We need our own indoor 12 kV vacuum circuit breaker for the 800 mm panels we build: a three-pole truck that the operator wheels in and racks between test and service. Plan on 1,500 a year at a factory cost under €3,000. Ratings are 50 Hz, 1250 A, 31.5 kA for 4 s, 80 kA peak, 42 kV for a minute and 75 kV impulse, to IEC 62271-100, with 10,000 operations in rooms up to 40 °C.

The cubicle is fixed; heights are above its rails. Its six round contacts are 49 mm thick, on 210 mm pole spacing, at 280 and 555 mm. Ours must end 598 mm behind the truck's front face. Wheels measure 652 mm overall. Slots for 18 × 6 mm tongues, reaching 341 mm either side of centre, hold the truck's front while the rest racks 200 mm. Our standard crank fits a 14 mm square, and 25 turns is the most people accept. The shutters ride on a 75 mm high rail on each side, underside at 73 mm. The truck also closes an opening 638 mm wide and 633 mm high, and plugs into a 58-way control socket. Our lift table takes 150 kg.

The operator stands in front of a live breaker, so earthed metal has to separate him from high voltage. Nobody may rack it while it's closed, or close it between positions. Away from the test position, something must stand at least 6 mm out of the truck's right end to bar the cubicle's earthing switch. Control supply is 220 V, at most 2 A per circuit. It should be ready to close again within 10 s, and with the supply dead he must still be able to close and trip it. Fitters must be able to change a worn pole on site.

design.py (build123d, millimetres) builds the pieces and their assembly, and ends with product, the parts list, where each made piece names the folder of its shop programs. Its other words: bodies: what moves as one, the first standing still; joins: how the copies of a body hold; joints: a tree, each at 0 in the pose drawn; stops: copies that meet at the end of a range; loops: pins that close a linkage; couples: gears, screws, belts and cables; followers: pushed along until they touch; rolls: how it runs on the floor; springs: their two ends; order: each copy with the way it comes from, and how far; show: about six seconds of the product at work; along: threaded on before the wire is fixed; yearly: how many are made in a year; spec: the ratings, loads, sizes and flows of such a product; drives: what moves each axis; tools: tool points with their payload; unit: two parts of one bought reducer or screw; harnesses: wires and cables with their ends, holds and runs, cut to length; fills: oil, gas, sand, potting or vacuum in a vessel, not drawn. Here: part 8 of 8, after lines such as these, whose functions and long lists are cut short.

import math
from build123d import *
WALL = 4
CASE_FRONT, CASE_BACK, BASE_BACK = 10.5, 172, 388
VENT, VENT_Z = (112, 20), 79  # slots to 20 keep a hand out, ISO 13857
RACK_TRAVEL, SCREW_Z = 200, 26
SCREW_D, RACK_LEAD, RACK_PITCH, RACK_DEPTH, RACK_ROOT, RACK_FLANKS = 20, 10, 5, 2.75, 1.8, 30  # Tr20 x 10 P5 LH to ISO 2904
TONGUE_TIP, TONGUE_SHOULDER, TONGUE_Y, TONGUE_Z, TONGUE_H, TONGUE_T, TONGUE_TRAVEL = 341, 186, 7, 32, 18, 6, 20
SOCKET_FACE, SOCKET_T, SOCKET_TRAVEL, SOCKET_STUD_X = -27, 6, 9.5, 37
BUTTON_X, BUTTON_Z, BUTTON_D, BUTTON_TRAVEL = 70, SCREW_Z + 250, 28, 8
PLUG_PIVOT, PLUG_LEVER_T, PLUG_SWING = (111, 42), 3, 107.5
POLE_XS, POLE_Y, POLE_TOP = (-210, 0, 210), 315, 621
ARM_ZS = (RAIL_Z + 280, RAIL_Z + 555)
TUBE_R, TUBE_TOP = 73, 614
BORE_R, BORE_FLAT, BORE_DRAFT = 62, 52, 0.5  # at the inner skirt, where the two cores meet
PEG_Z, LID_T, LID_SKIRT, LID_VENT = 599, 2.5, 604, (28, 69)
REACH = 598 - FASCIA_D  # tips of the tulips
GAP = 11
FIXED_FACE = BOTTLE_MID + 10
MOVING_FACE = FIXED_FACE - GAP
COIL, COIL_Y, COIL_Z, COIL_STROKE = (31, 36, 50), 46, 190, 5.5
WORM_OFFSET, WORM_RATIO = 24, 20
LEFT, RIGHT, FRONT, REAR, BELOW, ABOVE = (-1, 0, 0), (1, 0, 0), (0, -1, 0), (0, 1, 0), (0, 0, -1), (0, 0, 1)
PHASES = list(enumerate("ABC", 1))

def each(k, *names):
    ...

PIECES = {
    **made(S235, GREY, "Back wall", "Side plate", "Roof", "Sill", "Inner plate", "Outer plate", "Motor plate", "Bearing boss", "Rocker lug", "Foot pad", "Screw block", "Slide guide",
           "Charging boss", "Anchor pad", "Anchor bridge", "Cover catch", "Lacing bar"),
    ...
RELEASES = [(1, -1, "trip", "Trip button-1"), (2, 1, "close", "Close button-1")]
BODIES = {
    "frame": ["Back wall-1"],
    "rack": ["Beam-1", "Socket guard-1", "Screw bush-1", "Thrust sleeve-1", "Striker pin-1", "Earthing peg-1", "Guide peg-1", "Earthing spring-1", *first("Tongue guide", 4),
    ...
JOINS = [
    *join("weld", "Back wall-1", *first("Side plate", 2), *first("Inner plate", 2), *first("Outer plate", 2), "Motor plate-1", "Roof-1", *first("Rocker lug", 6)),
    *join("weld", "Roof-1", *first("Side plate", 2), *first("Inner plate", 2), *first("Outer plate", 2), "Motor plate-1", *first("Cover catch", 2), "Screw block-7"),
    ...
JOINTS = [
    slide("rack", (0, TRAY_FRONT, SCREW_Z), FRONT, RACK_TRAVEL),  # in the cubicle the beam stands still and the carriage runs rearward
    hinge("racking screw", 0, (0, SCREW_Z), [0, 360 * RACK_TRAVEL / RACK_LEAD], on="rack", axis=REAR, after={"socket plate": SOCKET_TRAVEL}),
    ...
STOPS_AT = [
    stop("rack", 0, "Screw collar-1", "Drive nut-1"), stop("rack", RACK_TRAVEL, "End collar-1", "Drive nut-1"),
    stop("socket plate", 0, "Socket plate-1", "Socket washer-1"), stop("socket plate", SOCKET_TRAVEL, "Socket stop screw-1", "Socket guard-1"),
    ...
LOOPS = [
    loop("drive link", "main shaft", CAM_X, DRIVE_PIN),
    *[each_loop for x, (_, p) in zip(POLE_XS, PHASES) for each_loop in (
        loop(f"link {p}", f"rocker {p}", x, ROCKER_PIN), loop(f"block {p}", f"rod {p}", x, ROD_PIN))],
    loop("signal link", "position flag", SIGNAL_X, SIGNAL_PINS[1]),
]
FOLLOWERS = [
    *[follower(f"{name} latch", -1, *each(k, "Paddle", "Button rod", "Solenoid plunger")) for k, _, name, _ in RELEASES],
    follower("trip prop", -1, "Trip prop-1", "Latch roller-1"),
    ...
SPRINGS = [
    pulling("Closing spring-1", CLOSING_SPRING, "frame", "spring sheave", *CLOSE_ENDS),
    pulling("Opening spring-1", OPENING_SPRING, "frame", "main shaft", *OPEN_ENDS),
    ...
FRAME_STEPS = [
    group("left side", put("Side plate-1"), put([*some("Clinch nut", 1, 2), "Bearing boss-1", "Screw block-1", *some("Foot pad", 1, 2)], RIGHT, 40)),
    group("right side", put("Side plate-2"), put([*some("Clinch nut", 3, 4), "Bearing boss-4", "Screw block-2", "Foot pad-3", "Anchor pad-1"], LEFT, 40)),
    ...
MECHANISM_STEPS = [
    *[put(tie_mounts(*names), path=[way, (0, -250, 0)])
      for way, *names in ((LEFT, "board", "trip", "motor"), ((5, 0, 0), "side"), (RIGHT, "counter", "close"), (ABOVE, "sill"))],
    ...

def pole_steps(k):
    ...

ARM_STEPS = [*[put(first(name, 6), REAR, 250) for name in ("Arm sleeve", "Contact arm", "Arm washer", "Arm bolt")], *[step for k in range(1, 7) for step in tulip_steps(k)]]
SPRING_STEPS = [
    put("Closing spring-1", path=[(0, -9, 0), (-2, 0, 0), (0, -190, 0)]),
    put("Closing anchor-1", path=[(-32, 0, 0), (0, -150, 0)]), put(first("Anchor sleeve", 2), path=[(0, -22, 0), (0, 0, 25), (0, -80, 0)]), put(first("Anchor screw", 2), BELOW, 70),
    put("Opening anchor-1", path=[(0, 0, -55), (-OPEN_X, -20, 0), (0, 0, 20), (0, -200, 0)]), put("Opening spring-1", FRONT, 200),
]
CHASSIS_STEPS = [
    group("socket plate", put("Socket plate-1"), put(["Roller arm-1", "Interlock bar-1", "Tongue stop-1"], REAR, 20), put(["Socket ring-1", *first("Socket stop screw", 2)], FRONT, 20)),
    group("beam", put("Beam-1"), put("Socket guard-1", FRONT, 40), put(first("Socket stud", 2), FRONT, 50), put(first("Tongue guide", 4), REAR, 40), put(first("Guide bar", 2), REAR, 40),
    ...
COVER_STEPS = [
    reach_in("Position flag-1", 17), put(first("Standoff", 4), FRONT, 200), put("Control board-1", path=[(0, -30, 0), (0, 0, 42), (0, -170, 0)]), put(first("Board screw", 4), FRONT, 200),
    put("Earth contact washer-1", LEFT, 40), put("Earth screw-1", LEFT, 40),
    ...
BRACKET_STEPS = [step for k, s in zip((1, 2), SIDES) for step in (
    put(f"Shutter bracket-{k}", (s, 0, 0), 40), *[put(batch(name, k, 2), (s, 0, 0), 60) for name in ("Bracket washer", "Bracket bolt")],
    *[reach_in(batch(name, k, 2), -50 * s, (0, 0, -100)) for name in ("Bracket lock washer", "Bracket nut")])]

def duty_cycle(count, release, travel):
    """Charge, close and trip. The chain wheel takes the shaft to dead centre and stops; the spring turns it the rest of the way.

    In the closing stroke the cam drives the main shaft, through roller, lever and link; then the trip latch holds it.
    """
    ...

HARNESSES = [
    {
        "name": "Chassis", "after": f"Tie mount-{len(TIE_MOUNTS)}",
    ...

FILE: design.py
CONTACT_FORCE, RACKING_FORCE, RACKING_TORQUE = 3100, 1900, 25  # N, N to spread six tulips and hold the shutters, N m at the crank
FAULT_FORCE = 1450  # N sideways on the middle pole at the peak of 80 kA

product = {
    "name": "Withdrawable indoor vacuum circuit breaker, 12 kV 1250 A",
    "yearly": 1500,
    "pieces": PIECES,
    "bodies": BODIES,
    "joins": JOINS,
    "joints": JOINTS,
    "stops": STOPS_AT,
    "loops": LOOPS,
    "followers": FOLLOWERS,
    "springs": SPRINGS,
    "harnesses": HARNESSES,
    "couples": [
        {"follows": "rack", "drive": "racking screw", "ratio": RACK_LEAD / 360, "between": ["Drive nut-1", "Lead screw-1"], "left": True, "starts": 2},
        {"follows": "motor", "drive": "chain wheel", "between": ["Motor sprocket-1", "Chain wheel-1"], "belt": "Chain-1"},
        {"follows": "hand shaft", "drive": "motor", "ratio": WORM_RATIO, "between": ["Hand shaft-1", "Motor shaft-1"], "unit": True},  # as when cranked; under power its freewheel slips
    ],
    "rolls": {"along": REAR, "wheels": [[f"wheel {k}", f"Wheel-{k}"] for k in range(1, 5)]},
    "drives": [
        {"joint": "chain wheel", "by": ["Gear motor-1", "Motor shaft-1"], "rated": 57, "peak": 66, "speed": 30, "brake": True},  # it has no brake of its own: the worm and the backstop clutch hold it
        *[{"joint": f"{name} coil", "by": each(k, "Solenoid", "Solenoid plunger"), "rated": 90, "peak": 140, "speed": 500, "brake": False} for k, _, name, _ in RELEASES],
    ],
    "tools": [{"on": f"Contact-{2 * k}", "at": (x, POLE_Y, MOVING_FACE), "payload_kg": 0} for x, (k, _) in zip(POLE_XS, PHASES)],
    "fills": [{"in": f"Envelope-{2 * k}", "of": "vacuum", "litres": 0.4} for k, _ in PHASES],
    "order": [*FRAME_STEPS, *BRACKET_STEPS, *MECHANISM_STEPS, *[step for k, _ in PHASES for step in pole_steps(k)], *SPRING_STEPS, *ARM_STEPS, *CHASSIS_STEPS, *COVER_STEPS],
    "show": [
        {"move": {"left handle": TONGUE_TRAVEL, "right handle": TONGUE_TRAVEL, "plug lever": PLUG_SWING}, "seconds": 0.25},
        {"move": {"left handle": 0, "right handle": 0, "plug lever": 0}, "seconds": 0.25},
        *duty_cycle(1, "button", BUTTON_TRAVEL),
        {"move": {"socket plate": SOCKET_TRAVEL}, "seconds": 0.1},
        {"move": {"racking screw": 360 * RACK_TRAVEL / RACK_LEAD, "roll": RACK_TRAVEL}, "seconds": 1.2},
        {"move": {"socket plate": 0}, "seconds": 0.1},
        *duty_cycle(2, "coil", COIL_STROKE),
    ],
    "spec": {
        "size": [2 * TONGUE_TIP, None, None], "grams": 120000,
        "volts": 12000, "amps": 1250, "hz": 50, "ka": 31.5, "bil_kv": 75, "watts_lost": 210, "cooling": "AN",
        "mates": [[f"Tulip ring-{k}", "tulip 49", (x, REACH, z), REAR] for k, (x, z) in enumerate(((x, z) for x in POLE_XS for z in ARM_ZS), 1)],
        "work": [
            {"drive": "racking screw", "by": "arm", "out": "rack", "travel": RACK_TRAVEL, "newtons": RACKING_FORCE, "rated": 1000 * RACKING_TORQUE},
            *[{"drive": "main shaft", "by": "spring", "out": f"contact {p}", "travel": GAP} for _, p in PHASES],  # the closing spring gives the force, through the cam
        ],
        "loads": [
            *[{"on": f"Contact-{2 * k - 1}", "newtons": CONTACT_FORCE, "way": ABOVE, "at": (x, POLE_Y, FIXED_FACE)} for x, (k, _) in zip(POLE_XS, PHASES)],
            {"on": "Pole cylinder-2", "newtons": FAULT_FORCE, "way": RIGHT, "at": (-TUBE_R, POLE_Y, sum(ARM_ZS) / 2)},
            {"joint": "racking screw", "newton_metres": RACKING_TORQUE},
        ],
        "flows": [{"of": "air", "bar": 0, "in": (x, BASE_BACK - WALL, VENT_Z), "out": (x + BORE_FLAT, POLE_Y - sum(LID_VENT) / 2, TUBE_TOP + 2), "bore": 4} for x in POLE_XS],  # it cools the poles
        "swap": {"pull": FRONT, "grip": "Handle-1", "release": "left handle", "live": False, "tools": True},  # both handles are drawn in
    },
}
